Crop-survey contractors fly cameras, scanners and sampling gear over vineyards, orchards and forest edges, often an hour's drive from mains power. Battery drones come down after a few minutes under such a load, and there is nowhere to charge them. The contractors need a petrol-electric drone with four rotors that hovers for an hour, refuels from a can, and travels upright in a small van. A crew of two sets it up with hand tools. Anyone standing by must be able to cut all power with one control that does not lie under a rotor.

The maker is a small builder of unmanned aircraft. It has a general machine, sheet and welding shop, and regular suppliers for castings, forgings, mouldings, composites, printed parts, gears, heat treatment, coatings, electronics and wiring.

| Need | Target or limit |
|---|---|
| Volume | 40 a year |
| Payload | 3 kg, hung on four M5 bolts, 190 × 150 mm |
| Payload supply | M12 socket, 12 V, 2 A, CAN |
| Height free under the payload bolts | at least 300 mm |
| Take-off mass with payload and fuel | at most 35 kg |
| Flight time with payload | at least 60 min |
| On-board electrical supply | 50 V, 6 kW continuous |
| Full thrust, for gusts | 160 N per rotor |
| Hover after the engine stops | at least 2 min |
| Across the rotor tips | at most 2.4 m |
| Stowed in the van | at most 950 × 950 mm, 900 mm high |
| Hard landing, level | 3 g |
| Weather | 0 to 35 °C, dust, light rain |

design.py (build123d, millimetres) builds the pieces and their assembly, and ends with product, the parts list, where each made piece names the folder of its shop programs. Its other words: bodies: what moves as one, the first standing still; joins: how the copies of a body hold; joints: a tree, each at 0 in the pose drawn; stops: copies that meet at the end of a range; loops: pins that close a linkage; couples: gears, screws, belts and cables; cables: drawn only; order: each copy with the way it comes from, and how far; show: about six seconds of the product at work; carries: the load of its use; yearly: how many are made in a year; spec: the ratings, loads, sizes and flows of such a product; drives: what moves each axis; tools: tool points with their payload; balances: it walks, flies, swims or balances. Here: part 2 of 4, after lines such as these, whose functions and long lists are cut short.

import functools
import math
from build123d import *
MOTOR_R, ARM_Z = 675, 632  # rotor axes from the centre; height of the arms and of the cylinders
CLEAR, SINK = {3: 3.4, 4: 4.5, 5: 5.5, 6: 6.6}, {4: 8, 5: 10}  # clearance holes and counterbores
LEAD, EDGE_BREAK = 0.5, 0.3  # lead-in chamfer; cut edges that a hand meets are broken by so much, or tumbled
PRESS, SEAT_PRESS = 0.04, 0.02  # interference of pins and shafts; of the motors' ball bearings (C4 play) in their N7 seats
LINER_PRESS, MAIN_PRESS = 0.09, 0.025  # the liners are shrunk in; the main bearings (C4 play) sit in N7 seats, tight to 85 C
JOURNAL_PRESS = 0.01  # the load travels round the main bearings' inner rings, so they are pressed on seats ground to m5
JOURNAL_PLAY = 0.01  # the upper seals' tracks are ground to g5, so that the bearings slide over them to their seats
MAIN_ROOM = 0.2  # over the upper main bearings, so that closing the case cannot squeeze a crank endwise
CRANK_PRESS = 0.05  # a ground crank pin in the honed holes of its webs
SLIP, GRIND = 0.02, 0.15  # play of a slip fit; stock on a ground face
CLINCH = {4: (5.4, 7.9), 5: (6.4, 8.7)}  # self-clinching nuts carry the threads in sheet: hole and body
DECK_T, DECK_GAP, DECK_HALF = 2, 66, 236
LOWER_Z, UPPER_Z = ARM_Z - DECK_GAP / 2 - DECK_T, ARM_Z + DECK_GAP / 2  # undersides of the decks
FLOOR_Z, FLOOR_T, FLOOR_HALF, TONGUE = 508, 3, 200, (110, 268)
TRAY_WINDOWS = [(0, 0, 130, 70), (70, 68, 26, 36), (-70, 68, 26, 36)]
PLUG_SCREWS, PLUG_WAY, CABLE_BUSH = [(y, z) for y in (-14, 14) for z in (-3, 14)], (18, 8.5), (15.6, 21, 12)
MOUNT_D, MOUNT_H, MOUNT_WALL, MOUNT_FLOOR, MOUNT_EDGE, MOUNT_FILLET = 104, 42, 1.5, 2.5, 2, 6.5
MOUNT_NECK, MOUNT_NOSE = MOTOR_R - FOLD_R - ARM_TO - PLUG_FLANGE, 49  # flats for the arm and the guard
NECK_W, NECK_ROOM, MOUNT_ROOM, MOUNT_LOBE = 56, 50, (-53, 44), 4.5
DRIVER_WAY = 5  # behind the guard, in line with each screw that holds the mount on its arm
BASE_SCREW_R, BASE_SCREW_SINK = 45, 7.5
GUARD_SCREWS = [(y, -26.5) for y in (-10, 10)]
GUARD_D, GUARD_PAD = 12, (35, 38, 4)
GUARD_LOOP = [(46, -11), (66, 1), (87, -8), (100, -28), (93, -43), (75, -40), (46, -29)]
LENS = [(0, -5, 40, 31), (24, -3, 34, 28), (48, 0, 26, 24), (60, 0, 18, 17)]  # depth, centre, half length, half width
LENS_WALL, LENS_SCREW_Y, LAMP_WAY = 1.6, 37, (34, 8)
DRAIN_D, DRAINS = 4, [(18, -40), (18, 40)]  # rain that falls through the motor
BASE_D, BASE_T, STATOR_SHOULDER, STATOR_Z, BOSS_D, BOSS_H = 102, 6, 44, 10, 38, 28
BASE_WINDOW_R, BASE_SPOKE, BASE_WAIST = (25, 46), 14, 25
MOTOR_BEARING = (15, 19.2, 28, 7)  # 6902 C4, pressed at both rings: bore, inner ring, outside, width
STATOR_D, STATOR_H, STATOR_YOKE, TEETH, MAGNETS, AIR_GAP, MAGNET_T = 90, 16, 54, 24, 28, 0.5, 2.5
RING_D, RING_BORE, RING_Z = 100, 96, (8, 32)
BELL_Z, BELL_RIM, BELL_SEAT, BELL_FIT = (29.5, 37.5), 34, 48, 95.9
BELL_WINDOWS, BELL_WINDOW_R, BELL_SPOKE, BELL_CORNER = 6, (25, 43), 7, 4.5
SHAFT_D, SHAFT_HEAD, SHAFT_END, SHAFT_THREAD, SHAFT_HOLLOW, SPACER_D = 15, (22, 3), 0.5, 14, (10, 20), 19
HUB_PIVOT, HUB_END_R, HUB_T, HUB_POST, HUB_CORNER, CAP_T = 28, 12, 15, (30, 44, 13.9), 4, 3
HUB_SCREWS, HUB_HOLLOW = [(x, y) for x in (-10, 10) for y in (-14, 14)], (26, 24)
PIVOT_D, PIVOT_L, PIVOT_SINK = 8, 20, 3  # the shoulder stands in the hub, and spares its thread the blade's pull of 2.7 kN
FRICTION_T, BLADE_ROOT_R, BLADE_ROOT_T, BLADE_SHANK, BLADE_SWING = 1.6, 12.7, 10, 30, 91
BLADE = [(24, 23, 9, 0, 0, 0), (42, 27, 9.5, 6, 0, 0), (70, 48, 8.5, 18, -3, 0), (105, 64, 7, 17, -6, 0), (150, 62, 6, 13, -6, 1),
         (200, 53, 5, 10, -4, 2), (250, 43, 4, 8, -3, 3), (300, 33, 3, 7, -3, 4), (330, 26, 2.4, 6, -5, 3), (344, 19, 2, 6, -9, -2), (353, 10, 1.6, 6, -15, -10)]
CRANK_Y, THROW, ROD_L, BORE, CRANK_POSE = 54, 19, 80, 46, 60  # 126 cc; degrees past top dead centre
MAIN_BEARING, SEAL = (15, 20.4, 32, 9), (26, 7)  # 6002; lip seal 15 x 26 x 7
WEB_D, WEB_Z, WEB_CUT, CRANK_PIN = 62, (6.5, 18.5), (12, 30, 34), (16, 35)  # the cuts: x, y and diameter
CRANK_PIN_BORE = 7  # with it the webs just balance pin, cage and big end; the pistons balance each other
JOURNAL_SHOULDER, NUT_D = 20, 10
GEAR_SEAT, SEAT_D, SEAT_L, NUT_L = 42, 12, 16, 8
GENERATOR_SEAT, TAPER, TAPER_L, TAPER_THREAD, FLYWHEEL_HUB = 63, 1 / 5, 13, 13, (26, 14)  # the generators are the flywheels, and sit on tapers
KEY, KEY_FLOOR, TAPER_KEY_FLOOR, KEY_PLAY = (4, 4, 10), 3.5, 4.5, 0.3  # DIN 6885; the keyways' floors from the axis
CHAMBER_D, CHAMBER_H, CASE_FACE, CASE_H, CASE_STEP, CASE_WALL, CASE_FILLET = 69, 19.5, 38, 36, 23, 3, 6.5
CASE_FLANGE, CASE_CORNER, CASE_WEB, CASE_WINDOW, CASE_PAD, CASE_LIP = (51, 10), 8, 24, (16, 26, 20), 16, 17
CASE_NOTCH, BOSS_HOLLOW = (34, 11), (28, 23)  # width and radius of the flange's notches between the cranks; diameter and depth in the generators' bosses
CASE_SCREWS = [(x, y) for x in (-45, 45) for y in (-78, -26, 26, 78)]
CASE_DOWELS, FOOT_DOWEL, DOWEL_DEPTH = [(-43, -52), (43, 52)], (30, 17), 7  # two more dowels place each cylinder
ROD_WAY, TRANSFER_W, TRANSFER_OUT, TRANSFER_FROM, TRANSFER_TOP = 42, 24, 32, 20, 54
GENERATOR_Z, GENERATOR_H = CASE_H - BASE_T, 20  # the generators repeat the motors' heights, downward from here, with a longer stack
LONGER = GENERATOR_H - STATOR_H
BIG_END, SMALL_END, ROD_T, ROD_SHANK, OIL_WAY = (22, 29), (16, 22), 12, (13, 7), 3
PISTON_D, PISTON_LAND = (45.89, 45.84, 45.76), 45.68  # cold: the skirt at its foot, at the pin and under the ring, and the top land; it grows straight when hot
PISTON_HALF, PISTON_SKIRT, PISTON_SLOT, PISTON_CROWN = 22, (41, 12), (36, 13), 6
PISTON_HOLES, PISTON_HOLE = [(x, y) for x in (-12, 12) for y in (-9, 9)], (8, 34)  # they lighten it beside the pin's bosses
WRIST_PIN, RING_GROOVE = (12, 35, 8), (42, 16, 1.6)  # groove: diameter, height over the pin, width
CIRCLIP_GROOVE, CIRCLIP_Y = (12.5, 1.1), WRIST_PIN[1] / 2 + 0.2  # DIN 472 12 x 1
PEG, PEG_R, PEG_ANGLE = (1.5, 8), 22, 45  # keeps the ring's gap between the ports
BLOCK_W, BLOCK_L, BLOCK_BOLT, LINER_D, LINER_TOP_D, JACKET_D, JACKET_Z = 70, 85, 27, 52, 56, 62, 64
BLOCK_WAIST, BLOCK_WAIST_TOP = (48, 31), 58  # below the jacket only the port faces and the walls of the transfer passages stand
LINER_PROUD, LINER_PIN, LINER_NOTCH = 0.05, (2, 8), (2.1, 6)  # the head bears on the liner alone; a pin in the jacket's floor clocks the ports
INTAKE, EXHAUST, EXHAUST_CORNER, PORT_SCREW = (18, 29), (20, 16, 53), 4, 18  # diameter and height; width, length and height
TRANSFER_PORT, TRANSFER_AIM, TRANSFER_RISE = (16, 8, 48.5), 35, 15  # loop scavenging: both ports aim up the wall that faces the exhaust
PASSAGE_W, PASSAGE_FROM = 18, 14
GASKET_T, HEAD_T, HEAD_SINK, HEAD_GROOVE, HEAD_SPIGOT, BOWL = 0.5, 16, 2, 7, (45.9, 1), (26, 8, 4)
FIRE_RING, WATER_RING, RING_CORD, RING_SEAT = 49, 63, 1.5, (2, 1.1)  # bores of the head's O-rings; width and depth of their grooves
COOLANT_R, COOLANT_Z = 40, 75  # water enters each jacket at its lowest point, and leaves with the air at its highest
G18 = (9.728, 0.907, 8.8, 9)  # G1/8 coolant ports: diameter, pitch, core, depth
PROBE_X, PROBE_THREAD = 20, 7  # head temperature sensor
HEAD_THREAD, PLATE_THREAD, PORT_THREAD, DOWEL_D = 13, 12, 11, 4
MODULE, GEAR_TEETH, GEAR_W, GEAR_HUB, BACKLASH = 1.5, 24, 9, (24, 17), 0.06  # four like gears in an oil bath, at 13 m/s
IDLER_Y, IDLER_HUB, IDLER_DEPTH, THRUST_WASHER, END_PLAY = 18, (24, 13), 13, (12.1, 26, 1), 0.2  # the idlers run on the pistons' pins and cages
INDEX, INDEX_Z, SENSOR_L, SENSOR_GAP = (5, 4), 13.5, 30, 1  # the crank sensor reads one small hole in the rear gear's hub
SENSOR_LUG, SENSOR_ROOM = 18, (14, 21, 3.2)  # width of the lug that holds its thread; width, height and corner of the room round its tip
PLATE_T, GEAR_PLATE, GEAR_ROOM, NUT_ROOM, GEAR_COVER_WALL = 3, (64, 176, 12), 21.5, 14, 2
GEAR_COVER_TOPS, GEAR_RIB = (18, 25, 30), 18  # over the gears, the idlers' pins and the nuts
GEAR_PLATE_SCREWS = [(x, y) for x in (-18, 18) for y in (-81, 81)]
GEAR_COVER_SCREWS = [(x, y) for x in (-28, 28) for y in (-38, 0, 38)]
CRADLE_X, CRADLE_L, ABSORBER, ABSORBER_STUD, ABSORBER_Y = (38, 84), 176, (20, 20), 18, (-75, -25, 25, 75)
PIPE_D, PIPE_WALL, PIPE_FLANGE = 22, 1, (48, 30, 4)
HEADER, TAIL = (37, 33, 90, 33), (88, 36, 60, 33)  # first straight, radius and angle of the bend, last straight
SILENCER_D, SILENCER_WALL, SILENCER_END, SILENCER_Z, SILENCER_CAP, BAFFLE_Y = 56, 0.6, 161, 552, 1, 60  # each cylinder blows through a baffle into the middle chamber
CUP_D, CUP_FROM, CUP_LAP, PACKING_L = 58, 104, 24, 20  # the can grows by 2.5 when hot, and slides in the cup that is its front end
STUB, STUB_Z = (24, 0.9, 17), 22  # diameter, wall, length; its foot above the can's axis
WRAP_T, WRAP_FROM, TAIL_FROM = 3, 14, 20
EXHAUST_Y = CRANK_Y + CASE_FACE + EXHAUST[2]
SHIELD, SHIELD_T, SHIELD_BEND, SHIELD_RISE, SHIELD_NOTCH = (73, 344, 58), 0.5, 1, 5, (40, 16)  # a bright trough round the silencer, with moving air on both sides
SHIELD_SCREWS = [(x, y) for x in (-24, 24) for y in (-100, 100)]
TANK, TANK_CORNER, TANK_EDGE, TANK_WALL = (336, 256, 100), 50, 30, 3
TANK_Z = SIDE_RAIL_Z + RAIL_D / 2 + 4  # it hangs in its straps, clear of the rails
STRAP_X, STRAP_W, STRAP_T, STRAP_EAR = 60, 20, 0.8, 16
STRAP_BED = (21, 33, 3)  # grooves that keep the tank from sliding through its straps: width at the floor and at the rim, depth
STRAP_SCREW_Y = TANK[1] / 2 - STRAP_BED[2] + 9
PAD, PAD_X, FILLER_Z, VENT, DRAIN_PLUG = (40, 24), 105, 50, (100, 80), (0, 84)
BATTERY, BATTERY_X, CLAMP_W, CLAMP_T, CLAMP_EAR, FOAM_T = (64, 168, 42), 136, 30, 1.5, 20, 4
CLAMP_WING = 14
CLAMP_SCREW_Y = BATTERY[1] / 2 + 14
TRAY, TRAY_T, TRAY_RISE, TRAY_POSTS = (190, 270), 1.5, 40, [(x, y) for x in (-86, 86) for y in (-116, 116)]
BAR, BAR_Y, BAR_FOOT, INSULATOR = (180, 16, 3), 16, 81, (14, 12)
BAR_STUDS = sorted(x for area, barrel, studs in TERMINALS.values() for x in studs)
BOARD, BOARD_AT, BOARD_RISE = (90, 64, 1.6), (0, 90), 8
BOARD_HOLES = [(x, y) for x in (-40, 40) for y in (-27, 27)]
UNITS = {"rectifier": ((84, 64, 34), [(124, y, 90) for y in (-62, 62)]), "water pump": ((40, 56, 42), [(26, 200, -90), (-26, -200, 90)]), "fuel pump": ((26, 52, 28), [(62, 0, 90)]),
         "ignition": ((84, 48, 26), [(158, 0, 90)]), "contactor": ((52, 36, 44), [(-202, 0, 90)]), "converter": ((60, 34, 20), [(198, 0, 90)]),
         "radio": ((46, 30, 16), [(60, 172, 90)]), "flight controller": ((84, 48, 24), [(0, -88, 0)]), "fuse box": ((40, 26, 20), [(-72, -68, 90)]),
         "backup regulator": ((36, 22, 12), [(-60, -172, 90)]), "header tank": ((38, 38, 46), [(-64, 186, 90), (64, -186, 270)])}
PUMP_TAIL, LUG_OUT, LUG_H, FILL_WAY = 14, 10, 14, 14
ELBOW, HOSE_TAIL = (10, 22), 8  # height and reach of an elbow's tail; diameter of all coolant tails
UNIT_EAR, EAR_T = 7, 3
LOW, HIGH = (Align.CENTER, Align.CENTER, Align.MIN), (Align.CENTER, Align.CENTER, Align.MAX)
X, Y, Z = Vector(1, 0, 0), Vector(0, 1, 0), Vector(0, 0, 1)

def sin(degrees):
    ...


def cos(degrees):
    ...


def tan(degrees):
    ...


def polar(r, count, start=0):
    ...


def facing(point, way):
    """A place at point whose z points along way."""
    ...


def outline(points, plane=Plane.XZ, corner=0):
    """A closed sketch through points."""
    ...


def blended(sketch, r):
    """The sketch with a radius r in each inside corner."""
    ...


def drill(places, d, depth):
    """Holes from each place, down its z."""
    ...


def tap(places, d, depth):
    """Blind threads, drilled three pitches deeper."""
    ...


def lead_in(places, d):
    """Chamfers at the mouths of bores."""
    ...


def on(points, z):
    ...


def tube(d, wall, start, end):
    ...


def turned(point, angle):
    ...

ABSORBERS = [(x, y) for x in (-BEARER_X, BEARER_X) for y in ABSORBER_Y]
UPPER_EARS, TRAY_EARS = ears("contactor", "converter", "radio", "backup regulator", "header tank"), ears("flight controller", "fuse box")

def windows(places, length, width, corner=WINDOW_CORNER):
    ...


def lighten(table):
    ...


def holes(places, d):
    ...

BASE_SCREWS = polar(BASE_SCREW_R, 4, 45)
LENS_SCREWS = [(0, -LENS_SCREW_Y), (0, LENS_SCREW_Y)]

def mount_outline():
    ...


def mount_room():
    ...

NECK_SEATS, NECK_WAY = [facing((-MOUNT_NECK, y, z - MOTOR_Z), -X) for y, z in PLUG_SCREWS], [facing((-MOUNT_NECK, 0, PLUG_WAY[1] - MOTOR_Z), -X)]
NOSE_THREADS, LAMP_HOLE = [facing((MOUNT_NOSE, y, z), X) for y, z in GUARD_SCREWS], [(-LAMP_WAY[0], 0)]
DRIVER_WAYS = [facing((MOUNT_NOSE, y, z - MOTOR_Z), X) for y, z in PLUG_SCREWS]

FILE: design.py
def make_motor_mount():
    """A cup under the motor that houses its drive; z = 0 is its rim."""
    with BuildPart() as mount:
        extrude(mount_outline(), MOUNT_H, dir=-Z)
        chamfer(mount.edges().group_by(Axis.Z)[0], MOUNT_EDGE)
        extrude(mount_room(), MOUNT_H - MOUNT_FLOOR, dir=-Z, mode=Mode.SUBTRACT)
        drill(on(BASE_SCREWS, 0), CLEAR[4], MOUNT_H)
        drill(on(BASE_SCREWS, BASE_SCREW_SINK - MOUNT_H), SINK[4], BASE_SCREW_SINK)
        drill(NECK_SEATS, CLEAR[5], MOUNT_NECK + MOUNT_ROOM[0])
        drill(DRIVER_WAYS, DRIVER_WAY, MOUNT_NOSE - MOUNT_ROOM[1] + 1)
        drill(NECK_WAY, PLUG_WAY[0], MOUNT_NECK + MOUNT_ROOM[0])
        drill(NOSE_THREADS, 4, MOUNT_NOSE - MOUNT_ROOM[1] + 1)
        drill(on(LENS_SCREWS, MOUNT_FLOOR - MOUNT_H), 3, MOUNT_FLOOR)
        drill(on(LAMP_HOLE, MOUNT_FLOOR - MOUNT_H), LAMP_WAY[1], MOUNT_FLOOR)
        drill(on(DRAINS, MOUNT_FLOOR - MOUNT_H), DRAIN_D, MOUNT_FLOOR)
    return mount.part


def make_guard():
    """A bumper loop on the end of the arm."""
    with BuildPart() as guard:
        with BuildLine(Plane.XZ) as path:
            Spline(*GUARD_LOOP)
        with BuildSketch(Plane(origin=path.line @ 0, z_dir=path.line % 0)):
            Circle(GUARD_D / 2)
        sweep(path=path.line)
        split(bisect_by=Plane.YZ.offset(MOUNT_NOSE + GUARD_PAD[2] / 2))
        with BuildSketch(Plane.YZ.offset(MOUNT_NOSE)):
            with Locations((0, -1 - GUARD_PAD[1] / 2)):
                RectangleRounded(*GUARD_PAD[:2], 6)
            holes(GUARD_SCREWS, CLEAR[4])
        extrude(amount=GUARD_PAD[2])
    return guard.part


def lens_body(inset):
    with BuildPart() as body:
        for k, (depth, x, a, b) in enumerate(LENS):
            with BuildSketch(Plane.XY.offset(inset * (k in (0, len(LENS) - 1)) - depth)):
                with Locations((x, 0)):
                    Ellipse(a - inset, b - inset)
        loft()
    return body.part


def make_lamp_lens():
    with BuildPart() as lens:
        add(lens_body(0))
        with BuildSketch():
            SlotCenterToCenter(2 * LENS_SCREW_Y, 12, rotation=90)
            holes(LENS_SCREWS, CLEAR[3])
        extrude(amount=-PLATE_T)
        add(lens_body(LENS_WALL), mode=Mode.SUBTRACT)
        drill([facing((0, 0, -LENS[-1][0]), -Z)], DRAIN_D, 2 * LENS_WALL)
    return lens.part


BASE_OUTSIDE = [(BOSS_D / 2 - 0.02 - LEAD, BOSS_H), (BOSS_D / 2 - 0.02, BOSS_H - LEAD), (BOSS_D / 2 - 0.02, STATOR_Z), (STATOR_SHOULDER / 2, STATOR_Z), (STATOR_SHOULDER / 2, BASE_T),
                (BASE_D / 2 - LEAD, BASE_T), (BASE_D / 2, BASE_T - LEAD), (BASE_D / 2, 0)]


def bearing_seat(mouth, way):
    """From its mouth inward to the waist."""
    r, w = (MOTOR_BEARING[2] - SEAT_PRESS) / 2, MOTOR_BEARING[3]
    return [(r + LEAD, mouth), (r, mouth + way * LEAD), (r, mouth + way * w), (BASE_WAIST / 2, mouth + way * w)]


def between_spokes(radii, count, spoke, start=0):
    with BuildSketch() as sketch:
        Circle(radii[1])
        Circle(radii[0], mode=Mode.SUBTRACT)
        with PolarLocations(radii[0], count, start):
            Rectangle(2 * radii[0], spoke, mode=Mode.SUBTRACT)
        fillet(sketch.vertices(), BELL_CORNER)
    return sketch.sketch


def base_windows():
    """A spoke runs to each screw."""
    return between_spokes(BASE_WINDOW_R, len(BASE_SCREWS), BASE_SPOKE, 45)


def make_motor_base():
    with BuildPart() as base:
        revolve(outline([*BASE_OUTSIDE, *bearing_seat(0, 1), *bearing_seat(BOSS_H, -1)[::-1]]), Axis.Z)
        extrude(base_windows(), BASE_T, dir=Z, mode=Mode.SUBTRACT)
        drill(on(BASE_SCREWS, BASE_T), 4, BASE_T)
    return base.part


def bell_windows():
    return between_spokes(BELL_WINDOW_R, BELL_WINDOWS, BELL_SPOKE)


BELL_UNDER = [(SPACER_D / 2, BOSS_H), (SPACER_D / 2, BELL_Z[0]), (BELL_FIT / 2 - LEAD, BELL_Z[0]), (BELL_FIT / 2, BELL_Z[0] + LEAD), (BELL_FIT / 2, RING_Z[1]), (RING_D / 2, RING_Z[1])]
BELL_TOP = [(BELL_SEAT / 2, BELL_Z[1]), (RING_D / 2 - 1, BELL_RIM + 0.5), (RING_D / 2, BELL_RIM - 0.5)]
BELL_BORE = SHAFT_D - PRESS


def make_motor_bell():
    with BuildPart() as bell:
        revolve(outline([(BELL_BORE / 2, BOSS_H), *BELL_UNDER, *BELL_TOP[::-1], (BELL_BORE / 2 + LEAD, BELL_Z[1]), (BELL_BORE / 2, BELL_Z[1] - LEAD)]), Axis.Z)
        extrude(bell_windows(), BELL_Z[1], mode=Mode.SUBTRACT)
        drill(on(HUB_SCREWS, BELL_Z[1]), 4, BELL_Z[1])
    return bell.part


SHAFT_OUTSIDE = [(SHAFT_D / 2 - LEAD, SHAFT_END), (SHAFT_D / 2, SHAFT_END + LEAD), (SHAFT_D / 2, BELL_Z[1]), (SHAFT_HEAD[0] / 2 - 0.02, BELL_Z[1]),
                 (SHAFT_HEAD[0] / 2 - 0.02, BELL_Z[1] + SHAFT_HEAD[1])]


def make_motor_shaft():
    """Its head is the pilot of the blade hub."""
    with BuildPart() as shaft:
        revolve(outline([(0, SHAFT_END), *SHAFT_OUTSIDE, (0, SHAFT_OUTSIDE[-1][1])]), Axis.Z)
        tap([facing((0, 0, SHAFT_END), -Z)], 6, SHAFT_THREAD)
        drill([(0, 0, SHAFT_OUTSIDE[-1][1])], *SHAFT_HOLLOW)
    return shaft.part


SPACER_L, SPACER_BORE = BOSS_H - 2 * MOTOR_BEARING[3], SHAFT_D + 0.1


def make_bearing_spacer():
    with BuildPart() as spacer:
        tube(SPACER_D, (SPACER_D - SPACER_BORE) / 2, 0, SPACER_L)
    return spacer.part


HUB_PIVOTS, CAP_BORE = [(HUB_PIVOT, 0), (-HUB_PIVOT, 0)], PIVOT_D + 0.05


def hub_outline():
    with BuildSketch() as sketch:
        SlotCenterToCenter(2 * HUB_PIVOT, 2 * HUB_END_R)
        RectangleRounded(*HUB_POST[:2], HUB_CORNER)
    return blended(sketch.sketch, 5.5)


def make_blade_hub():
    """The post between the blades carries the cap and stops them when they are folded."""
    with BuildPart() as hub:
        extrude(hub_outline(), HUB_T, dir=Z)
        with BuildSketch(Plane.XY.offset(HUB_T)):
            RectangleRounded(*HUB_POST[:2], HUB_CORNER)
        extrude(amount=HUB_POST[2])
        top = HUB_T + HUB_POST[2]
        drill([(0, 0, top)], SHAFT_HEAD[0], top)
        drill([(0, 0, top)], *HUB_HOLLOW)
        lead_in([facing((0, 0, 0), -Z)], SHAFT_HEAD[0])
        drill(on(HUB_SCREWS, top), CLEAR[4], top)
        drill(on(HUB_PIVOTS, HUB_T), 6, HUB_T)
        drill(on(HUB_PIVOTS, HUB_T), CAP_BORE, PIVOT_SINK)
    return hub.part


def make_hub_cap():
    with BuildPart() as cap:
        with BuildSketch():
            add(hub_outline())
            holes(HUB_SCREWS, CLEAR[4])
            holes(HUB_PIVOTS, CAP_BORE)
        extrude(amount=CAP_T)
    return cap.part


def blade(hand):
    """Along x from its pivot; hand 1 leads with +y."""
    sections = []
    for x, chord, thick, angle, back, rise in BLADE:
        foil = min((x - BLADE[0][0]) / 50, 1)  # the oval shank becomes an aerofoil
        ring = [(chord / 2 * cos(t), thick / 2 * sin(t) * (1 + 0.45 * foil * cos(t)) + 0.04 * foil * chord * (sin(t) ** 2 - 0.5)) for t in range(0, 360, 20)]
        points = [Vector(x, hand * (back + u), rise + v) for u, v in (turned(p, angle) for p in ring)]
        sections.append(Face(Wire([Edge.make_spline(points, periodic=True, parameters=list(range(len(points) + 1)))])))
    with BuildPart() as part:
        loft(sections)
        with BuildSketch():
            Circle(BLADE_ROOT_R)
            Rectangle(BLADE_SHANK, 2 * BLADE_ROOT_R, align=(Align.MIN, Align.CENTER))
            Circle(PIVOT_D / 2 + 0.03, mode=Mode.SUBTRACT)
        extrude(amount=BLADE_ROOT_T / 2, both=True)
    return part.part


def make_blade_cw():
    return blade(-1)


def make_blade_ccw():
    return blade(1)


def make_stator(high):
    """Laminated teeth with their coils."""
    tips = STATOR_D / 2 - 2
    with BuildPart() as stator:
        with BuildSketch(Plane.XY.offset(STATOR_Z)):
            Circle(STATOR_D / 2)
            Circle(tips, mode=Mode.SUBTRACT)
            with PolarLocations(tips, TEETH, 180 / TEETH):
                Rectangle(8, 2, mode=Mode.SUBTRACT)
            with PolarLocations(STATOR_D / 2 - 1, TEETH):
                Rectangle(STATOR_D / 2 - BOSS_D / 2 - 4, 3.5, align=(Align.MAX, Align.CENTER))
            Circle(STATOR_YOKE / 2)
            Circle(BOSS_D / 2, mode=Mode.SUBTRACT)
        extrude(amount=high)
        with BuildSketch(*[Plane.YZ.rotated((0, 0, 360 * k / TEETH)).offset(STATOR_YOKE / 2 + 1.5) for k in range(TEETH)]):
            with Locations((0, STATOR_Z + high / 2)):
                SlotOverall(high + 5, 7, rotation=90)
        extrude(amount=tips - STATOR_YOKE / 2 - 2.5)
    return stator.part


def make_magnet_ring(high):
    with BuildPart() as ring:
        tube(RING_D, (RING_D - RING_BORE) / 2, RING_Z[0], RING_Z[1] + high - STATOR_H)
        with BuildSketch(Plane.XY.offset(STATOR_Z - 1)):
            with PolarLocations(STATOR_D / 2 + AIR_GAP, MAGNETS):
                Rectangle(MAGNET_T + 0.5, 8, align=(Align.MIN, Align.CENTER))
        extrude(amount=high + 2)
    return ring.part


# ================================================================ engine
CRANKS = [(0, CRANK_Y), (0, -CRANK_Y)]
CASE_END = CRANK_Y + CASE_FACE
BLOCK_BOLTS = [(x, y) for x in (-BLOCK_BOLT, BLOCK_BOLT) for y in (-BLOCK_BOLT, BLOCK_BOLT)]
CASE_BOLT_SEATS = [facing((x, side * CASE_END, BLOCK_BOLT), Y * side) for side in (1, -1) for x in (-BLOCK_BOLT, BLOCK_BOLT)]
CASE_DOWEL_SEATS = [facing((-side * FOOT_DOWEL[0], side * CASE_END, FOOT_DOWEL[1]), Y * side) for side in (1, -1)]
IDLERS = [(0, IDLER_Y), (0, -IDLER_Y)]
MAIN_Z = CHAMBER_H + MAIN_BEARING[3]  # the main bearing's outer face
SEAL_Z = MAIN_Z + 0.5 + SEAL[1]  # the seal's outer face


def case_storey(r, pad):
    """Rounds of radius r about the cranks, the web between them, and the pads for the cylinders."""
    with BuildSketch() as sketch:
        with Locations(*CRANKS):
            Circle(r)
        Rectangle(CASE_WEB, 2 * CRANK_Y)
        with Locations(*[(0, side * (CASE_END + CRANK_Y + pad) / 2) for side in (-1, 1)]):
            Rectangle(BLOCK_W, CASE_FACE - pad)
    return blended(sketch.sketch, CASE_FILLET)


def case_flange():
    with BuildSketch() as sketch:
        RectangleRounded(2 * CASE_FLANGE[0], 2 * CASE_END, CASE_CORNER)
        windows([(side * (CASE_WEB / 2 + CASE_FLANGE[0] / 2), 0) for side in (-1, 1)], CASE_FLANGE[0], *CASE_NOTCH)
    return sketch.sketch


def crank_chamber():
    with BuildSketch() as sketch:
        with Locations(CRANKS[0]):
            Circle(CHAMBER_D / 2)
        with Locations((0, CASE_END)):
            Rectangle(ROD_WAY, CASE_FACE)
    return sketch.sketch


def transfer_mouth():
    with BuildSketch() as sketch:
        with Locations((0, CASE_END)):
            RectangleRounded(TRANSFER_W, 2 * (CASE_FACE - TRANSFER_FROM), CASE_FILLET)
    return sketch.sketch


CASE_STOREYS = [(CHAMBER_D / 2 + CASE_WALL, 0, CASE_STEP), (STATOR_SHOULDER / 2 + 1, CASE_PAD, CASE_H)]  # radius, pad, top


def case_seats(floor):
    """Of a main bearing and of its seal: diameter, from, to."""
    return [(MAIN_BEARING[2] - MAIN_PRESS, CHAMBER_H, floor), (SEAL[0], floor, SEAL_Z)]


def crankcase(boss, seats):
    """A half of the crankcase, from its joint face up; boss: (diameter, top) of each step round the shafts."""
    with BuildPart() as case:
        extrude(case_flange(), CASE_FLANGE[1], dir=Z)
        for r, pad, top in CASE_STOREYS:
            extrude(case_storey(r, pad), top, dir=Z)
        for d, top in boss:
            with Locations(*CRANKS):
                Cylinder(d / 2, top, align=LOW)
        for turn in (Rot(0, 0, 0), Rot(0, 0, 180)):
            extrude(turn * crank_chamber(), CHAMBER_H, mode=Mode.SUBTRACT)
            extrude(turn * transfer_mouth(), TRANSFER_OUT, mode=Mode.SUBTRACT)
        with BuildSketch():
            RectangleRounded(*CASE_WINDOW[:2], CASE_FILLET)
        extrude(amount=CASE_WINDOW[2], mode=Mode.SUBTRACT)
        drill(on(CRANKS, boss[-1][1]), CASE_LIP, boss[-1][1])
        for d, mouth, top in seats:
            drill(on(CRANKS, top), d, top)
            lead_in([facing(place, -Z) for place in on(CRANKS, mouth)], d)
        tap(CASE_BOLT_SEATS, 5, HEAD_THREAD)
        drill(CASE_DOWEL_SEATS, DOWEL_D, DOWEL_DEPTH)
    return case.part


LOWER_DOWELS = [(-x, y) for x, y in CASE_DOWELS]
UPPER_BOSS = [(BOSS_D, CASE_H + PLATE_T)]
LOWER_BOSS = [(STATOR_SHOULDER, GENERATOR_Z + STATOR_Z), (BOSS_D - 0.04, GENERATOR_Z + BOSS_H + LONGER)]
UPPER_SEATS, LOWER_SEATS = case_seats(MAIN_Z + MAIN_ROOM), case_seats(MAIN_Z)  # the lower bearings locate the cranks


def make_upper_crankcase():
    with BuildPart() as case:
        add(crankcase(UPPER_BOSS, UPPER_SEATS))
        drill(on(CASE_SCREWS, CASE_FLANGE[1]), 5, CASE_FLANGE[1])
        drill(on(CASE_DOWELS, CASE_FLANGE[1]), DOWEL_D + 0.02, CASE_FLANGE[1])
        tap(on(GEAR_PLATE_SCREWS, CASE_H), 4, PLATE_THREAD)
        drill(on(IDLERS, CASE_H), WRIST_PIN[0] - PRESS, IDLER_DEPTH)
        lead_in(on(IDLERS, CASE_H), WRIST_PIN[0] - PRESS)
    return case.part


def make_lower_crankcase():
    """Drawn upside down; its long bosses carry the generators' stators."""
    with BuildPart() as case:
        add(crankcase(LOWER_BOSS, LOWER_SEATS))
        drill(on(CASE_SCREWS, CASE_FLANGE[1]), CLEAR[5], CASE_FLANGE[1])
        drill(on(LOWER_DOWELS, CASE_FLANGE[1]), DOWEL_D, CASE_FLANGE[1])
        drill(on(CRANKS, LOWER_BOSS[-1][1]), *BOSS_HOLLOW)
    return case.part


def threaded_end(start, length):
    return [(NUT_D / 2 - 1, start + length), (NUT_D / 2, start + length - 1), (NUT_D / 2, start)]


def taper_r(depth):
    """Of shaft and hub, so far into the flywheel's hub; the taper leaves the journal 1 before it."""
    return (SHAFT_D - TAPER * (depth + 1)) / 2


# the two ends of a crank, from the thread to the journal
SEAT_R, SEAT_END, SLIDING_R = SEAT_D / 2 - 0.01, GEAR_SEAT + SEAT_L, (SHAFT_D - JOURNAL_PLAY) / 2
GEAR_NOSE = [*threaded_end(SEAT_END, NUT_L), (SEAT_R - LEAD, SEAT_END), (SEAT_R, SEAT_END - LEAD), (SEAT_R, GEAR_SEAT), (SLIDING_R - LEAD, GEAR_SEAT), (SLIDING_R, GEAR_SEAT - 1)]
TAPER_NOSE = [*threaded_end(GENERATOR_SEAT + TAPER_L, TAPER_THREAD), (taper_r(TAPER_L), GENERATOR_SEAT + TAPER_L), (SHAFT_D / 2, GENERATOR_SEAT - 1)]
JOURNAL_D, TRACK_Z = SHAFT_D + JOURNAL_PRESS, MAIN_Z + 1  # the bearing's seat; a short cone leads onto it from the seal's track
JOURNAL_SEAT = [(JOURNAL_D / 2, MAIN_Z), (JOURNAL_D / 2, CHAMBER_H)]
CRANK_FOOT = [(JOURNAL_SHOULDER / 2, CHAMBER_H), (JOURNAL_SHOULDER / 2, WEB_Z[1]), (WEB_D / 2, WEB_Z[1]), (WEB_D / 2, WEB_Z[0])]
GEAR_KEY, TAPER_KEY = (KEY_FLOOR, GEAR_SEAT + SEAT_L / 2), (TAPER_KEY_FLOOR, GENERATOR_SEAT + TAPER_L / 2)  # floor and middle of each keyway
NUT_RELIEF = (8.4, 2)
WEB_NOTCHES = [(WEB_CUT[0], side * WEB_CUT[1]) for side in (-1, 1)]


def crank_half(nose, key):
    """Pin and keyway lie toward +x; the web is cut away beside the pin, so that the rest balances it."""
    with BuildPart() as half:
        revolve(outline([(0, nose[0][1]), *nose, (nose[-1][0], TRACK_Z), *JOURNAL_SEAT, *CRANK_FOOT, (0, WEB_Z[0])]), Axis.Z)
        with BuildSketch(Plane.XY.offset(nose[2][1])):
            Circle(SEAT_D)
            Circle(NUT_RELIEF[0] / 2, mode=Mode.SUBTRACT)
        extrude(amount=NUT_RELIEF[1], mode=Mode.SUBTRACT)
        drill(on(WEB_NOTCHES, WEB_Z[1]), WEB_CUT[2], WEB_Z[1])
        drill([(THROW, 0, WEB_Z[1])], CRANK_PIN[0] - CRANK_PRESS, WEB_Z[1])
        with BuildSketch(Plane.YZ.offset(key[0])):
            with Locations((0, key[1])):
                SlotOverall(KEY[2], KEY[0], rotation=90)
        extrude(amount=KEY[1], mode=Mode.SUBTRACT)
    return half.part


def make_gear_crank():
    return crank_half(GEAR_NOSE, GEAR_KEY)


def make_generator_crank():
    return crank_half(TAPER_NOSE, TAPER_KEY)


def make_crank_pin():
    """The inner race of the big end."""
    with BuildPart() as pin:
        Cylinder(CRANK_PIN[0] / 2, CRANK_PIN[1], align=LOW)
        chamfer(pin.edges().filter_by(GeomType.CIRCLE), LEAD)
        drill([(0, 0, CRANK_PIN[1])], CRANK_PIN_BORE, CRANK_PIN[1])
    return pin.part


ROD_EYES = ((0, BIG_END), (ROD_L, SMALL_END))


def make_connecting_rod():
    """Its eyes are the outer races of the needle cages, which the oil mist reaches through two holes in each."""
    with BuildSketch() as side:
        Circle(BIG_END[1] / 2)
        with Locations((ROD_L, 0)):
            Circle(SMALL_END[1] / 2)
        Rectangle(ROD_L, ROD_SHANK[0], align=(Align.MIN, Align.CENTER))
    with BuildPart() as rod:
        extrude(blended(side.sketch, 10), ROD_SHANK[1] / 2, both=True)
        for x, (bore, eye) in ROD_EYES:
            with Locations((x, 0, 0)):
                Cylinder(eye / 2, ROD_T)
            drill([facing((x, eye, 0), Y)], OIL_WAY, 2 * eye)
            drill([(x, 0, ROD_T / 2)], bore, ROD_T)
            lead_in([(x, 0, ROD_T / 2)], bore)
    return rod.part


PISTON_SIDE = [(PISTON_D[0] / 2 - LEAD, -PISTON_HALF), (PISTON_D[0] / 2, LEAD - PISTON_HALF), (PISTON_D[1] / 2, 0), (PISTON_D[2] / 2, RING_GROOVE[1])]
PISTON_TOP = [(PISTON_LAND / 2, RING_GROOVE[1]), (PISTON_LAND / 2, PISTON_HALF - LEAD), (PISTON_LAND / 2 - LEAD, PISTON_HALF)]
PEG_SEAT = Rot(0, 0, PEG_ANGLE) * facing((PEG_R, 0, RING_GROOVE[1] + RING_GROOVE[2] / 2), X)
CIRCLIP_SEATS = [facing((0, side * CIRCLIP_Y, 0), Y * side) for side in (-1, 1)]


def make_piston():
    """Along z from its pin, which lies along y and floats between two circlips."""
    d, z, w = RING_GROOVE
    with BuildPart() as piston:
        revolve(outline([(0, -PISTON_HALF), *PISTON_SIDE, *PISTON_TOP, (0, PISTON_HALF)]), Axis.Z)
        with BuildSketch(Plane.XY.offset(z)):
            Circle(BORE)
            Circle(d / 2, mode=Mode.SUBTRACT)
        extrude(amount=w, mode=Mode.SUBTRACT)
        drill([facing((0, 0, -PISTON_HALF), -Z)], *PISTON_SKIRT)
        with BuildSketch(Plane.XY.offset(PISTON_HALF - PISTON_CROWN)):
            SlotOverall(*PISTON_SLOT)
        extrude(amount=-2 * PISTON_HALF, mode=Mode.SUBTRACT)
        drill([facing(place, -Z) for place in on(PISTON_HOLES, -PISTON_HALF)], *PISTON_HOLE)
        drill([facing((0, BORE, 0), Y)], WRIST_PIN[0] + SLIP, 2 * BORE)
        drill([seat * Pos(0, 0, CIRCLIP_GROOVE[1]) for seat in CIRCLIP_SEATS], *CIRCLIP_GROOVE)
        drill([PEG_SEAT], *PEG)
    return piston.part

def make_piston_ring():
    with BuildPart() as ring:
        tube(BORE - 0.02, 1.8, 0, RING_GROOVE[2] - 0.1)
        for length, width in ((BORE, 0.4), (PEG_R + 0.2, PEG[0] + 0.4)):  # the gap, and its notch for the peg
            Box(length, width, 10, align=(Align.MIN, Align.CENTER, Align.CENTER), mode=Mode.SUBTRACT)
    return ring.part


def make_circlip():
    """DIN 472 12 x 1, sprung into its groove."""
    r = CIRCLIP_GROOVE[0] / 2
    with BuildPart() as clip:
        with BuildSketch():
            Circle(r)
            with Locations((0, -0.3)):
                Circle(r - 1.1, mode=Mode.SUBTRACT)
            with Locations((0, -r + 1.6)):
                Rectangle(8, 3.4)
            Circle(r, mode=Mode.INTERSECT)
            Rectangle(2.9, 2 * r, align=(Align.CENTER, Align.MAX), mode=Mode.SUBTRACT)
            holes([(x, -4) for x in (-2.8, 2.8)], 1.5)
        extrude(amount=1)
    return clip.part


def block_outline():
    with BuildSketch() as sketch:
        RectangleRounded(BLOCK_W, BLOCK_W, BLOCK_W / 2 - BLOCK_BOLT)
    return sketch.sketch


def jacket_outline():
    """With a boss for the water above and below."""
    with BuildSketch() as sketch:
        Circle(COOLANT_R)
        Rectangle(2 * BLOCK_BOLT, 2 * COOLANT_R + 2, mode=Mode.INTERSECT)
        add(block_outline())
    return blended(sketch.sketch, 12)


def block_waist():
    ports, transfers = BLOCK_WAIST
    with BuildSketch() as sketch:
        Rectangle(BLOCK_W, ports)
        Rectangle(transfers, BLOCK_W)
    return blended(sketch.sketch, CASE_FILLET)


def transfer_passage(side):
    """Its walls lie in line with the port that it feeds."""
    half = PASSAGE_W / 2 / cos(TRANSFER_AIM)
    corners = [((BORE / 2 - y) * tan(TRANSFER_AIM) + way * half, side * y) for y, way in ((PASSAGE_FROM, -1), (PASSAGE_FROM, 1), (TRANSFER_OUT, 1), (TRANSFER_OUT, -1))]
    return outline(corners, Plane.XY, CASE_FILLET)


def transfer_plane(side):
    """Across a transfer port where it meets the bore; its z points outward."""
    way = Vector(-sin(TRANSFER_AIM) * cos(TRANSFER_RISE), side * cos(TRANSFER_AIM) * cos(TRANSFER_RISE), -sin(TRANSFER_RISE))
    return Plane(origin=(0, side * BORE / 2, TRANSFER_PORT[2]), x_dir=(cos(TRANSFER_AIM), side * sin(TRANSFER_AIM), 0), z_dir=way)


def transfer_port(side):
    with BuildSketch(transfer_plane(side)) as sketch:
        RectangleRounded(*TRANSFER_PORT[:2], 3)
    return sketch.sketch


def exhaust_port():
    with BuildSketch(Plane.YZ) as sketch:
        with Locations((0, EXHAUST[2])):
            RectangleRounded(*EXHAUST[:2], EXHAUST_CORNER)
    return sketch.sketch


def liner_notch():
    with BuildSketch(Plane.YZ.offset(LINER_TOP_D / 2 - LINER_NOTCH[0] / 2)) as sketch:
        with Locations((0, JACKET_Z)):
            SlotOverall(2 * LINER_NOTCH[1], LINER_NOTCH[0], rotation=90)
    return sketch.sketch


INTAKE_PORT, PORT_DEPTH = facing((BLOCK_W / 2, 0, INTAKE[1]), X), 11
PORT_SEATS = [facing((side * BLOCK_W / 2, y, z), X * side) for side, z in ((1, INTAKE[1]), (-1, EXHAUST[2])) for y in (-PORT_SCREW, PORT_SCREW)]
COOLANT_PORTS = [facing((0, side * COOLANT_R, COOLANT_Z), Y * side) for side in (-1, 1)]
FOOT_DOWELS, LINER_PIN_AT = [FOOT_DOWEL, turned(FOOT_DOWEL, 180)], (LINER_TOP_D / 2, 0, JACKET_Z)


def make_cylinder():
    """Along z from the crankcase: intake toward +x, exhaust toward -x, a transfer passage on each other side, and the water jacket on top."""
    with BuildPart() as block:
        extrude(block_waist(), BLOCK_WAIST_TOP, dir=Z)
        extrude(Pos(0, 0, BLOCK_WAIST_TOP) * jacket_outline(), BLOCK_L - BLOCK_WAIST_TOP, dir=Z)
        drill([(0, 0, BLOCK_L)], LINER_D, BLOCK_L)
        drill([(0, 0, BLOCK_L)], JACKET_D, BLOCK_L - JACKET_Z)
        lead_in([(0, 0, JACKET_Z)], LINER_D)
        drill([LINER_PIN_AT], LINER_PIN[0], LINER_PIN[1] / 2)
        for side in (-1, 1):
            extrude(transfer_passage(side), TRANSFER_TOP, dir=Z, mode=Mode.SUBTRACT)
        drill(on(BLOCK_BOLTS, BLOCK_L), CLEAR[5], BLOCK_L - BLOCK_WAIST_TOP)
        drill([facing(place, -Z) for place in on(FOOT_DOWELS, 0)], DOWEL_D + SLIP, DOWEL_DEPTH)
        drill([INTAKE_PORT], INTAKE[0], BLOCK_W / 2)
        extrude(exhaust_port(), BLOCK_W, dir=-X, mode=Mode.SUBTRACT)
        drill(COOLANT_PORTS, G18[0], G18[3] + 2)
        tap(PORT_SEATS, 5, PORT_THREAD)
    return block.part


LINER_FIT, LINER_L = LINER_D + LINER_PRESS, BLOCK_L + LINER_PROUD  # shrunk in, with sealant under its collar
LINER_OUTSIDE = [(LINER_FIT / 2 - LEAD, 0), (LINER_FIT / 2, 1), (LINER_FIT / 2, JACKET_Z), (LINER_TOP_D / 2, JACKET_Z), (LINER_TOP_D / 2, LINER_L)]
LINER_INSIDE = [(BORE / 2 + 1, 0), (BORE / 2, 2), (BORE / 2, LINER_L)]


def make_liner():
    """Its bore is honed to size, and its collar is ground to stand proud, once it is in its cylinder."""
    with BuildPart() as liner:
        revolve(outline([*LINER_OUTSIDE, *LINER_INSIDE[::-1]]), Axis.Z)
        drill([INTAKE_PORT], INTAKE[0], BLOCK_W / 2)
        extrude(exhaust_port(), BLOCK_W, dir=-X, mode=Mode.SUBTRACT)
        for side in (-1, 1):
            extrude(transfer_port(side), PORT_DEPTH, both=True, mode=Mode.SUBTRACT)
        extrude(liner_notch(), LINER_NOTCH[0], dir=X, mode=Mode.SUBTRACT)
    return liner.part


def ring_seat(bore):
    """Inner and outer radius of an O-ring's groove."""
    return [(bore + RING_CORD + side * RING_SEAT[0]) / 2 for side in (-1, 1)]


# radii and depth: the fire ring's groove, the water's, and the step round that for the water ring
HEAD_GROOVES = [(ring_seat(FIRE_RING), RING_SEAT[1]), ((LINER_TOP_D / 2, JACKET_D / 2), HEAD_GROOVE), ((JACKET_D / 2 - LEAD, ring_seat(WATER_RING)[1]), RING_SEAT[1])]


def make_cylinder_head():
    """It sits metal to metal on the liner; its spigot centres it, and keeps the flame from the fire ring."""
    with BuildPart() as bowl:
        with Locations((0, 0, -HEAD_SPIGOT[1])):
            Cylinder(BOWL[0] / 2, BOWL[1], align=LOW)
        fillet(bowl.edges().sort_by(Axis.Z)[-1], BOWL[2])
    with BuildPart() as head:
        extrude(block_outline(), HEAD_T)
        Cylinder(HEAD_SPIGOT[0] / 2, HEAD_SPIGOT[1], align=HIGH)
        add(bowl.part, mode=Mode.SUBTRACT)
        for (inner, outer), depth in HEAD_GROOVES:
            with BuildSketch():
                Circle(outer)
                Circle(inner, mode=Mode.SUBTRACT)
            extrude(amount=depth, mode=Mode.SUBTRACT)
        drill(on(BLOCK_BOLTS, HEAD_T), CLEAR[5], HEAD_T)
        drill(on(BLOCK_BOLTS, HEAD_T), SINK[5], HEAD_SINK)
        drill([(0, 0, HEAD_T)], 10, HEAD_T)  # spark plug M10 x 1
        tap([(PROBE_X, 0, HEAD_T)], 4, PROBE_THREAD)
    return head.part


def hub_keyway(key):
    """How far the keyway in a hub reaches from the axis."""
    return key[0] + KEY[1] + KEY_PLAY


GEAR_R = MODULE * GEAR_TEETH / 2
GEAR_PHASE = 90 / GEAR_TEETH  # a quarter pitch from the keyway, so that like gears mesh with both pistons in step
INDEX_SEAT = facing((-GEAR_HUB[0] / 2, 0, INDEX_Z), -X)


def gear_teeth():
    base, root = GEAR_R * cos(20), GEAR_R - 1.25 * MODULE

    def flank(r):
        involute = lambda a: math.tan(a) - a
        return math.degrees((math.pi * MODULE / 2 - BACKLASH) / (2 * GEAR_R) + involute(math.radians(20)) - involute(math.acos(min(1, base / r))))
    edges, foot = [], lambda k, way: turned((root, 0), GEAR_PHASE + 360 * k / GEAR_TEETH + way * (flank(base) + MODULE / 2))
    for k in range(GEAR_TEETH):
        up, down = ([turned((r, 0), GEAR_PHASE + 360 * k / GEAR_TEETH + way * flank(r)) for r in (base, GEAR_R, GEAR_R + MODULE)[::-way]] for way in (-1, 1))
        edges += [Edge.make_line(foot(k, -1), up[0]), Edge.make_three_point_arc(*up), Edge.make_line(up[-1], down[0]), Edge.make_three_point_arc(*down),
                  Edge.make_line(down[-1], foot(k, 1)), Edge.make_line(foot(k, 1), foot(k + 1, -1))]
    return Face(Wire(edges))


def make_phasing_gear():
    with BuildPart() as gear:
        extrude(gear_teeth(), GEAR_W, dir=Z)
        Cylinder(GEAR_HUB[0] / 2, GEAR_HUB[1], align=LOW)
        drill([(0, 0, GEAR_HUB[1])], SEAT_D, GEAR_HUB[1])
        Box(hub_keyway(GEAR_KEY), KEY[0], GEAR_HUB[1], align=(Align.MIN, Align.CENTER, Align.MIN), mode=Mode.SUBTRACT)
        drill([INDEX_SEAT], *INDEX)
    return gear.part


IDLER_Z = CASE_H + PLATE_T + THRUST_WASHER[2]
IDLER_RISE = GEAR_SEAT - IDLER_Z


def make_idler_gear():
    """Its bore is the outer race of its needle cage."""
    with BuildPart() as gear:
        extrude(Pos(0, 0, IDLER_RISE) * gear_teeth(), GEAR_W, dir=Z)
        Cylinder(IDLER_HUB[0] / 2, IDLER_HUB[1], align=LOW)
        drill([(0, 0, IDLER_HUB[1])], SMALL_END[0], IDLER_HUB[1])
        lead_in([facing((0, 0, 0), -Z)], SMALL_END[0])
    return gear.part


FLYWHEEL_Z = GENERATOR_SEAT - GENERATOR_Z - LONGER  # its hub's face, in the heights of a motor's bell
FLYWHEEL_UNDER = [(r, z - FLYWHEEL_Z) for r, z in [(FLYWHEEL_HUB[0] / 2, FLYWHEEL_Z), (FLYWHEEL_HUB[0] / 2, BELL_Z[0]), *BELL_UNDER[2:]]]
FLYWHEEL_TOP = [(FLYWHEEL_HUB[0] / 2, FLYWHEEL_HUB[1]), (FLYWHEEL_HUB[0] / 2, BELL_RIM - FLYWHEEL_Z), (RING_D / 2, BELL_RIM - FLYWHEEL_Z)]
FLYWHEEL_BORE = [(taper_r(z), z) for z in (0, FLYWHEEL_HUB[1])]


def make_generator_bell():
    """The nut draws it on the taper, which carries the torque; the key only places it."""
    with BuildPart() as bell:
        revolve(outline([*FLYWHEEL_BORE[::-1], *FLYWHEEL_UNDER, *FLYWHEEL_TOP[::-1]]), Axis.Z)
        extrude(bell_windows(), FLYWHEEL_HUB[1], mode=Mode.SUBTRACT)
        Box(hub_keyway(TAPER_KEY), KEY[0], FLYWHEEL_HUB[1], align=(Align.MIN, Align.CENTER, Align.MIN), mode=Mode.SUBTRACT)
    return bell.part


def make_gear_plate():
    """The floor of the oil bath, bedded in sealant on the crankcase."""
    with BuildPart() as plate:
        with BuildSketch():
            RectangleRounded(*GEAR_PLATE)
            holes(CRANKS, BOSS_D + 0.3)
            holes(IDLERS, WRIST_PIN[0] + 0.3)
            holes(GEAR_PLATE_SCREWS, CLEAR[4])
            holes(GEAR_COVER_SCREWS, 3)
        extrude(amount=PLATE_T)
    return plate.part


GEAR_COVER_Z, GEAR_COVER_HALF = CASE_H + PLATE_T, GEAR_ROOM + GEAR_COVER_WALL
GEAR_ROOF = IDLER_HUB[1] + 2 * THRUST_WASHER[2] + END_PLAY  # heights in the cover
IDLER_PIN_TOP = WRIST_PIN[1] - IDLER_DEPTH - PLATE_T + LEAD
SENSOR_X = GEAR_PLATE[0] / 2
SENSOR_SEAT = facing((SENSOR_X, CRANK_Y, GEAR_SEAT + INDEX_Z - GEAR_COVER_Z), X)


def gear_room():
    with BuildSketch() as sketch:
        SlotCenterToCenter(2 * CRANK_Y, 2 * GEAR_ROOM, rotation=90)
    return sketch.sketch


def sensor_room():
    with BuildSketch() as sketch:
        with Locations(CRANKS[0]):
            RectangleRounded(GEAR_ROOM, SENSOR_ROOM[0], SENSOR_ROOM[2], align=(Align.MIN, Align.CENTER))
    return sketch.sketch


def gear_storeys():
    """The cover's outlines, one for each of its tops."""
    with BuildSketch() as lug:
        with Locations(CRANKS[0]):
            Rectangle(SENSOR_X, SENSOR_LUG, align=(Align.MIN, Align.CENTER))
    with BuildSketch() as walls:
        RectangleRounded(2 * GEAR_COVER_HALF, 2 * (CRANK_Y + GEAR_COVER_HALF), GEAR_COVER_HALF - 7)
        add(lug.sketch)
    with BuildSketch() as domes:
        with Locations(*CRANKS):
            Circle(NUT_ROOM + GEAR_COVER_WALL)
    with BuildSketch() as rib:
        add(domes.sketch)
        Rectangle(GEAR_RIB, 2 * CRANK_Y)
        add(lug.sketch)
    return blended(walls.sketch, 4.5), blended(rib.sketch, 4.5), domes.sketch


def make_gear_cover():
    """Sealed on its plate, it holds 20 ml of gear oil, filled through the breather, and the upper ends of the idlers' pins."""
    with BuildPart() as cover:
        with BuildSketch():
            RectangleRounded(*GEAR_PLATE)
        extrude(amount=PLATE_T)
        for storey, top in zip(gear_storeys(), GEAR_COVER_TOPS):
            extrude(storey, top, dir=Z)
        extrude(gear_room(), GEAR_ROOF, dir=Z, mode=Mode.SUBTRACT)
        drill([facing(place, -Z) for place in on(CRANKS, 0)], 2 * NUT_ROOM, GEAR_COVER_TOPS[2] - GEAR_COVER_WALL)
        drill([facing(place, -Z) for place in on(IDLERS, 0)], WRIST_PIN[0] + SLIP, IDLER_PIN_TOP)
        lead_in([facing(place, -Z) for place in on(IDLERS, GEAR_ROOF)], WRIST_PIN[0] + SLIP)
        drill(on(GEAR_PLATE_SCREWS, PLATE_T), CLEAR[4], PLATE_T)
        drill(on(GEAR_COVER_SCREWS, PLATE_T), CLEAR[3], PLATE_T)
        drill([(0, 0, GEAR_COVER_TOPS[1])], 8, GEAR_COVER_TOPS[1])
        extrude(sensor_room(), SENSOR_ROOM[1], dir=Z, mode=Mode.SUBTRACT)
        drill([SENSOR_SEAT], 8, SENSOR_X - GEAR_ROOM)
    return cover.part


def make_cradle():
    with BuildPart() as cradle:
        with BuildSketch():
            with Locations((sum(CRADLE_X) / 2, 0)):
                RectangleRounded(CRADLE_X[1] - CRADLE_X[0], CRADLE_L, 8)
            windows([(60, y) for y in (-51, 0, 51)], 24, 26, 8)
            holes([p for p in CASE_SCREWS if p[0] > 0], CLEAR[5])
            holes([p for p in ABSORBERS if p[0] > 0], CLEAR[6])
        extrude(amount=PLATE_T)
    return cradle.part


def elbow_pipe(first, radius, angle, last, d=PIPE_D, bore=PIPE_D - 2 * PIPE_WALL):
    """Along x, then bent down."""
    knee = (first + radius * sin(angle), radius * (cos(angle) - 1))
    with BuildPart() as pipe:
        with BuildLine(Plane.XZ) as path:
            Line((0, 0), (first, 0))
            RadiusArc((first, 0), knee, radius)
            Line(knee, (knee[0] + last * cos(angle), knee[1] - last * sin(angle)))
        with BuildSketch(Plane.YZ):
            Circle(d / 2)
            Circle(bore / 2, mode=Mode.SUBTRACT)
        sweep(path=path.line)
    return pipe.part


def make_header_pipe():
    return elbow_pipe(*HEADER)


def make_tail_pipe():
    return elbow_pipe(*TAIL)


PIPE_HOLE = PIPE_D + 0.1


def port_face(bore, thick):
    with BuildPart() as flange:
        with BuildSketch():
            SlotOverall(*PIPE_FLANGE[:2], rotation=90)
            holes([(0, 0)], bore)
            holes([(0, -PORT_SCREW), (0, PORT_SCREW)], CLEAR[5])
        extrude(amount=thick)
    return flange.part


def make_pipe_flange():
    return port_face(PIPE_HOLE, PIPE_FLANGE[2])


def make_port_gasket():
    return port_face(EXHAUST[0], GASKET_T)


STUB_HOLE = STUB[0] + 0.1
CAN_HOLES = [(facing((0, SILENCER_D / 2, -EXHAUST_Y), Y), STUB_HOLE), (facing((-SILENCER_D / 2, 0, 0), -X), PIPE_HOLE)]
CUP_HOLES = [(facing((0, CUP_D / 2, EXHAUST_Y), Y), STUB_HOLE)]


def drum(d, wall, start, end, ports):
    """A length of the silencer or of its wrap, along z toward the nose."""
    with BuildPart() as can:
        tube(d, wall, start, end)
        for place, size in ports:
            drill([place * Pos(0, 0, WRAP_T)], size, SILENCER_D / 4)
    return can.part


def make_silencer_can():
    return drum(SILENCER_D, SILENCER_WALL, -SILENCER_END, CUP_FROM + CUP_LAP, CAN_HOLES)


def make_silencer_cup():
    return drum(CUP_D, SILENCER_WALL, CUP_FROM, SILENCER_END, CUP_HOLES)


def make_header_stub():
    """A header slides into it; a stepped band clamp grips both, and seals the lap."""
    with BuildPart() as stub:
        tube(*STUB[:2], 0, STUB[2])
    return stub.part


def silencer_disc(d, places, hole):
    with BuildPart() as disc:
        with BuildSketch():
            Circle(d / 2)
            if places:
                holes(places, hole)
        extrude(amount=SILENCER_CAP)
    return disc.part


def make_silencer_cap():
    return silencer_disc(CUP_D, [], 0)


def make_baffle():
    return silencer_disc(SILENCER_D - 2 * SILENCER_WALL - 0.1, polar(18, 10), 7)


def make_heat_shield():
    """Stands between the silencer and the tank, hoses and covers; the tail pipe leaves through the notch."""
    (width, length, high), r = SHIELD, SHIELD_BEND + SHIELD_T
    with BuildPart() as shield:
        for plane, across, along in ((Plane.XZ, width, length), (Plane.YZ, length, width)):
            with BuildSketch(plane):
                with Locations((0, high)):
                    RectangleRounded(across, 2 * high, r)
                    RectangleRounded(across - 2 * SHIELD_T, 2 * (high - SHIELD_T), SHIELD_BEND, mode=Mode.SUBTRACT)
                Rectangle(across, 2 * high, mode=Mode.INTERSECT)
            extrude(amount=along / 2 - r, both=True)
        with BuildSketch(Plane.YZ):
            with Locations((0, high)):
                SlotOverall(2 * (high - SHIELD_NOTCH[1]), SHIELD_NOTCH[0], rotation=90)
        extrude(amount=-width, mode=Mode.SUBTRACT)
        drill(on(SHIELD_SCREWS, SHIELD_T), CLEAR[4], SHIELD_T)
    return shield.part


# ================================================================ fuel tank and electrics
def strap_bed(inset):
    """What a strap's groove takes from the tank, all round it."""
    floor, rim, depth = STRAP_BED
    shift, flank = inset * math.tan(math.atan2(depth, (rim - floor) / 2) / 2), (rim - floor) / 2 / depth
    stations = [(side * (floor / 2 + shift + flank * (depth - sunk)), sunk + inset) for side, sunk in ((-1, -1), (-1, depth), (1, depth), (1, -1))]
    with BuildPart() as core:
        for x, sunk in stations:
            with BuildSketch(Plane.YZ.offset(x)):
                RectangleRounded(TANK[1] - 2 * sunk, TANK[2] - 2 * sunk, TANK_EDGE - sunk)
        loft(ruled=True)
    with BuildPart() as bed:
        Box(2 * stations[-1][0], 2 * TANK[1], 2 * TANK[2])
        add(core.part, mode=Mode.SUBTRACT)
    return bed.part


def tank_body(inset):
    with BuildPart() as body:
        with BuildSketch(Plane.XY.offset(inset)):
            RectangleRounded(TANK[0] - 2 * inset, TANK[1] - 2 * inset, TANK_CORNER - inset)
        extrude(amount=TANK[2] - 2 * inset)
        fillet(body.edges().filter_by(Plane.XY), TANK_EDGE - inset)
        for x in (-STRAP_X, STRAP_X):
            add(Pos(x, 0, TANK[2] / 2) * strap_bed(inset), mode=Mode.SUBTRACT)
    return body.part


TANK_PORTS = [facing((0, 0, TANK[2]), Z), facing((0, TANK[1] / 2, FILLER_Z), Y), facing((*VENT, TANK[2]), Z), facing((*DRAIN_PLUG, 0), -Z)]  # pickup, filler, vent, drain
TANK_PORT_D = 16


def make_fuel_tank():
    with BuildPart() as tank:
        add(tank_body(0))
        add(tank_body(TANK_WALL), mode=Mode.SUBTRACT)
        drill(TANK_PORTS, TANK_PORT_D, 2 * TANK_WALL)
    return tank.part


def hat(half, high, t, width, ear, crown, screw):
    """A strap along y over a box of this half length and height; its ears lie on z = 0, and crown is the inside radius at its top."""
    def side(grow, floor):
        with BuildSketch(Plane.YZ) as sketch:
            with BuildLine():
                y, end = half + grow, half + t + ear
                Polyline((-end, -1), (-end, floor), (-y, floor), (-y, high + grow), (y, high + grow), (y, floor), (end, floor), (end, -1), close=True)
            make_face()
            fillet(sketch.vertices().group_by(Axis.Y)[-1], crown + grow)
            fillet([v for v in sketch.vertices() if abs(abs(v.X) - y) < 1e-6 and abs(v.Y - floor) < 1e-6], 2 * t - grow + t / 2)
        return sketch.sketch
    with BuildPart() as strap:
        extrude(side(t, t), width / 2, both=True)
        extrude(side(0, 0), width, both=True, mode=Mode.SUBTRACT)
        drill([(0, -screw, t), (0, screw, t)], CLEAR[4], t)
    return strap.part


STRAP = (TANK[1] / 2 - STRAP_BED[2], FLOOR_Z - TANK_Z - STRAP_BED[2], STRAP_T, STRAP_W, STRAP_EAR, TANK_EDGE - STRAP_BED[2], STRAP_SCREW_Y)
CLAMP = (BATTERY[1] / 2 + 0.5, BATTERY[2] + FOAM_T, CLAMP_T, CLAMP_W, CLAMP_EAR, 1.5 * CLAMP_T, CLAMP_SCREW_Y)


def make_tank_strap():
    return hat(*STRAP)


def make_battery_clamp():
    """Two wings keep the pack from sliding sideways."""
    half, high = BATTERY[0] / 2 + 0.3, CLAMP[1]
    with BuildPart() as clamp:
        for grow, mode in ((CLAMP_T, Mode.ADD), (0, Mode.SUBTRACT)):
            with BuildSketch(Plane.XZ) as wings:
                with Locations((0, high - CLAMP_WING)):
                    Rectangle(2 * (half + grow), CLAMP_WING + grow, align=(Align.CENTER, Align.MIN))
                fillet(wings.vertices().group_by(Axis.Y)[-1], CLAMP[5] + grow)
            extrude(amount=CLAMP_W / 2, both=True, mode=mode)
        add(hat(*CLAMP))
    return clamp.part


def pad(length, width, thick):
    with BuildPart() as part:
        with BuildSketch():
            RectangleRounded(length, width, 3)
        extrude(amount=thick)
    return part.part


TANK_PAD_T, BATTERY_PAD_T = FLOOR_Z - TANK_Z - TANK[2] + 2, FOAM_T + 2  # free thicknesses


def make_tank_pad():
    return pad(*PAD, TANK_PAD_T)


def make_battery_pad():
    return pad(CLAMP_W, BATTERY[1] - 12, BATTERY_PAD_T)


BAR_FEET = [(x, y) for y in (BAR_Y, -BAR_Y) for x in (-BAR_FOOT, BAR_FOOT)]
BOARD_FEET = [(BOARD_AT[0] + x, BOARD_AT[1] + y) for x, y in BOARD_HOLES]


def make_tray():
    with BuildPart() as tray:
        with BuildSketch():
            RectangleRounded(*TRAY, 10)
            lighten(TRAY_WINDOWS)
            windows([BOARD_AT], BOARD[0] - 30, BOARD[1] - 14)
            holes(TRAY_POSTS + BAR_FEET, CLEAR[4])
            holes(BOARD_FEET, CLEAR[3])
            holes(TRAY_EARS, CLINCH[4][0])
        extrude(amount=TRAY_T)
    return tray.part


def make_bus_bar():
    with BuildPart() as bar:
        with BuildSketch():
            RectangleRounded(*BAR[:2], 2)
            holes([(-BAR_FOOT, 0), (BAR_FOOT, 0)], CLEAR[4])
            holes([(x, 0) for x in BAR_STUDS], CLINCH[5][0])
        extrude(amount=BAR[2])
    return bar.part


def make_power_board():
    with BuildPart() as board:
        with BuildSketch():
            Rectangle(*BOARD[:2])
            holes(BOARD_HOLES, 3.2)
        extrude(amount=BOARD[2])
    return board.part


# ================================================================ bought units
def make_unit(kind, fins=0):
    """A box with a screw ear at each end, and perhaps fins on top."""
    length, width, high = UNITS[kind][0]
    reach = length / 2 + UNIT_EAR
    with BuildPart() as unit:
        with BuildSketch():
            RectangleRounded(length, width, 4)
        extrude(amount=high)
        chamfer(unit.edges().group_by(Axis.Z)[-1], 1.5)
        with BuildSketch():
            SlotCenterToCenter(2 * reach, 12)
            holes([(-reach, 0), (reach, 0)], CLEAR[4])
        extrude(amount=EAR_T)
        if fins:
            with Locations((0, 0, high)), GridLocations(1, (width - 12) / (fins - 1), 1, fins):
                Box(length, 4, 12, align=HIGH, mode=Mode.SUBTRACT)
    return unit.part


ELBOW_Y = CASE_END + COOLANT_Z
HEADER_AT = UNITS["header tank"][1][0]
HEADER_AIM = math.degrees(math.atan2(ELBOW_Y - HEADER_AT[1], -HEADER_AT[0]))  # from the rear tank to its cylinder's upper elbow
HEADER_PORTS = [Rot(0, 0, HEADER_AIM - HEADER_AT[2]) * facing((31, 0, ARM_Z + COOLANT_R + ELBOW[0] - UPPER_Z - DECK_T), X), facing((0, 0, -12), -Z)]


def make_header_tank():
    """The top of the circuit: the hot water comes in at the side, leaves its air here, and runs down through the deck to the radiator."""
    d, width, high = UNITS["header tank"][0]
    with BuildPart() as tank:
        add(stepped((d, 0, high - 10), (26, 0, high)))
        with Locations(*HEADER_PORTS):
            Cylinder(HOSE_TAIL / 2, PUMP_TAIL, align=HIGH)
        with BuildSketch():
            SlotCenterToCenter(d + 2 * UNIT_EAR, 12)
            holes([(side * (d / 2 + UNIT_EAR), 0) for side in (-1, 1)], CLEAR[4])
        extrude(amount=EAR_T)
    return tank.part


def pump_ports(kind):
    """The ends of its inlet and outlet tails."""
    width, length, high = UNITS[kind][0]
    return Vector(0, length / 2 + PUMP_TAIL, high / 2), Vector(width / 2 + PUMP_TAIL, length / 2 - 8, high / 2)
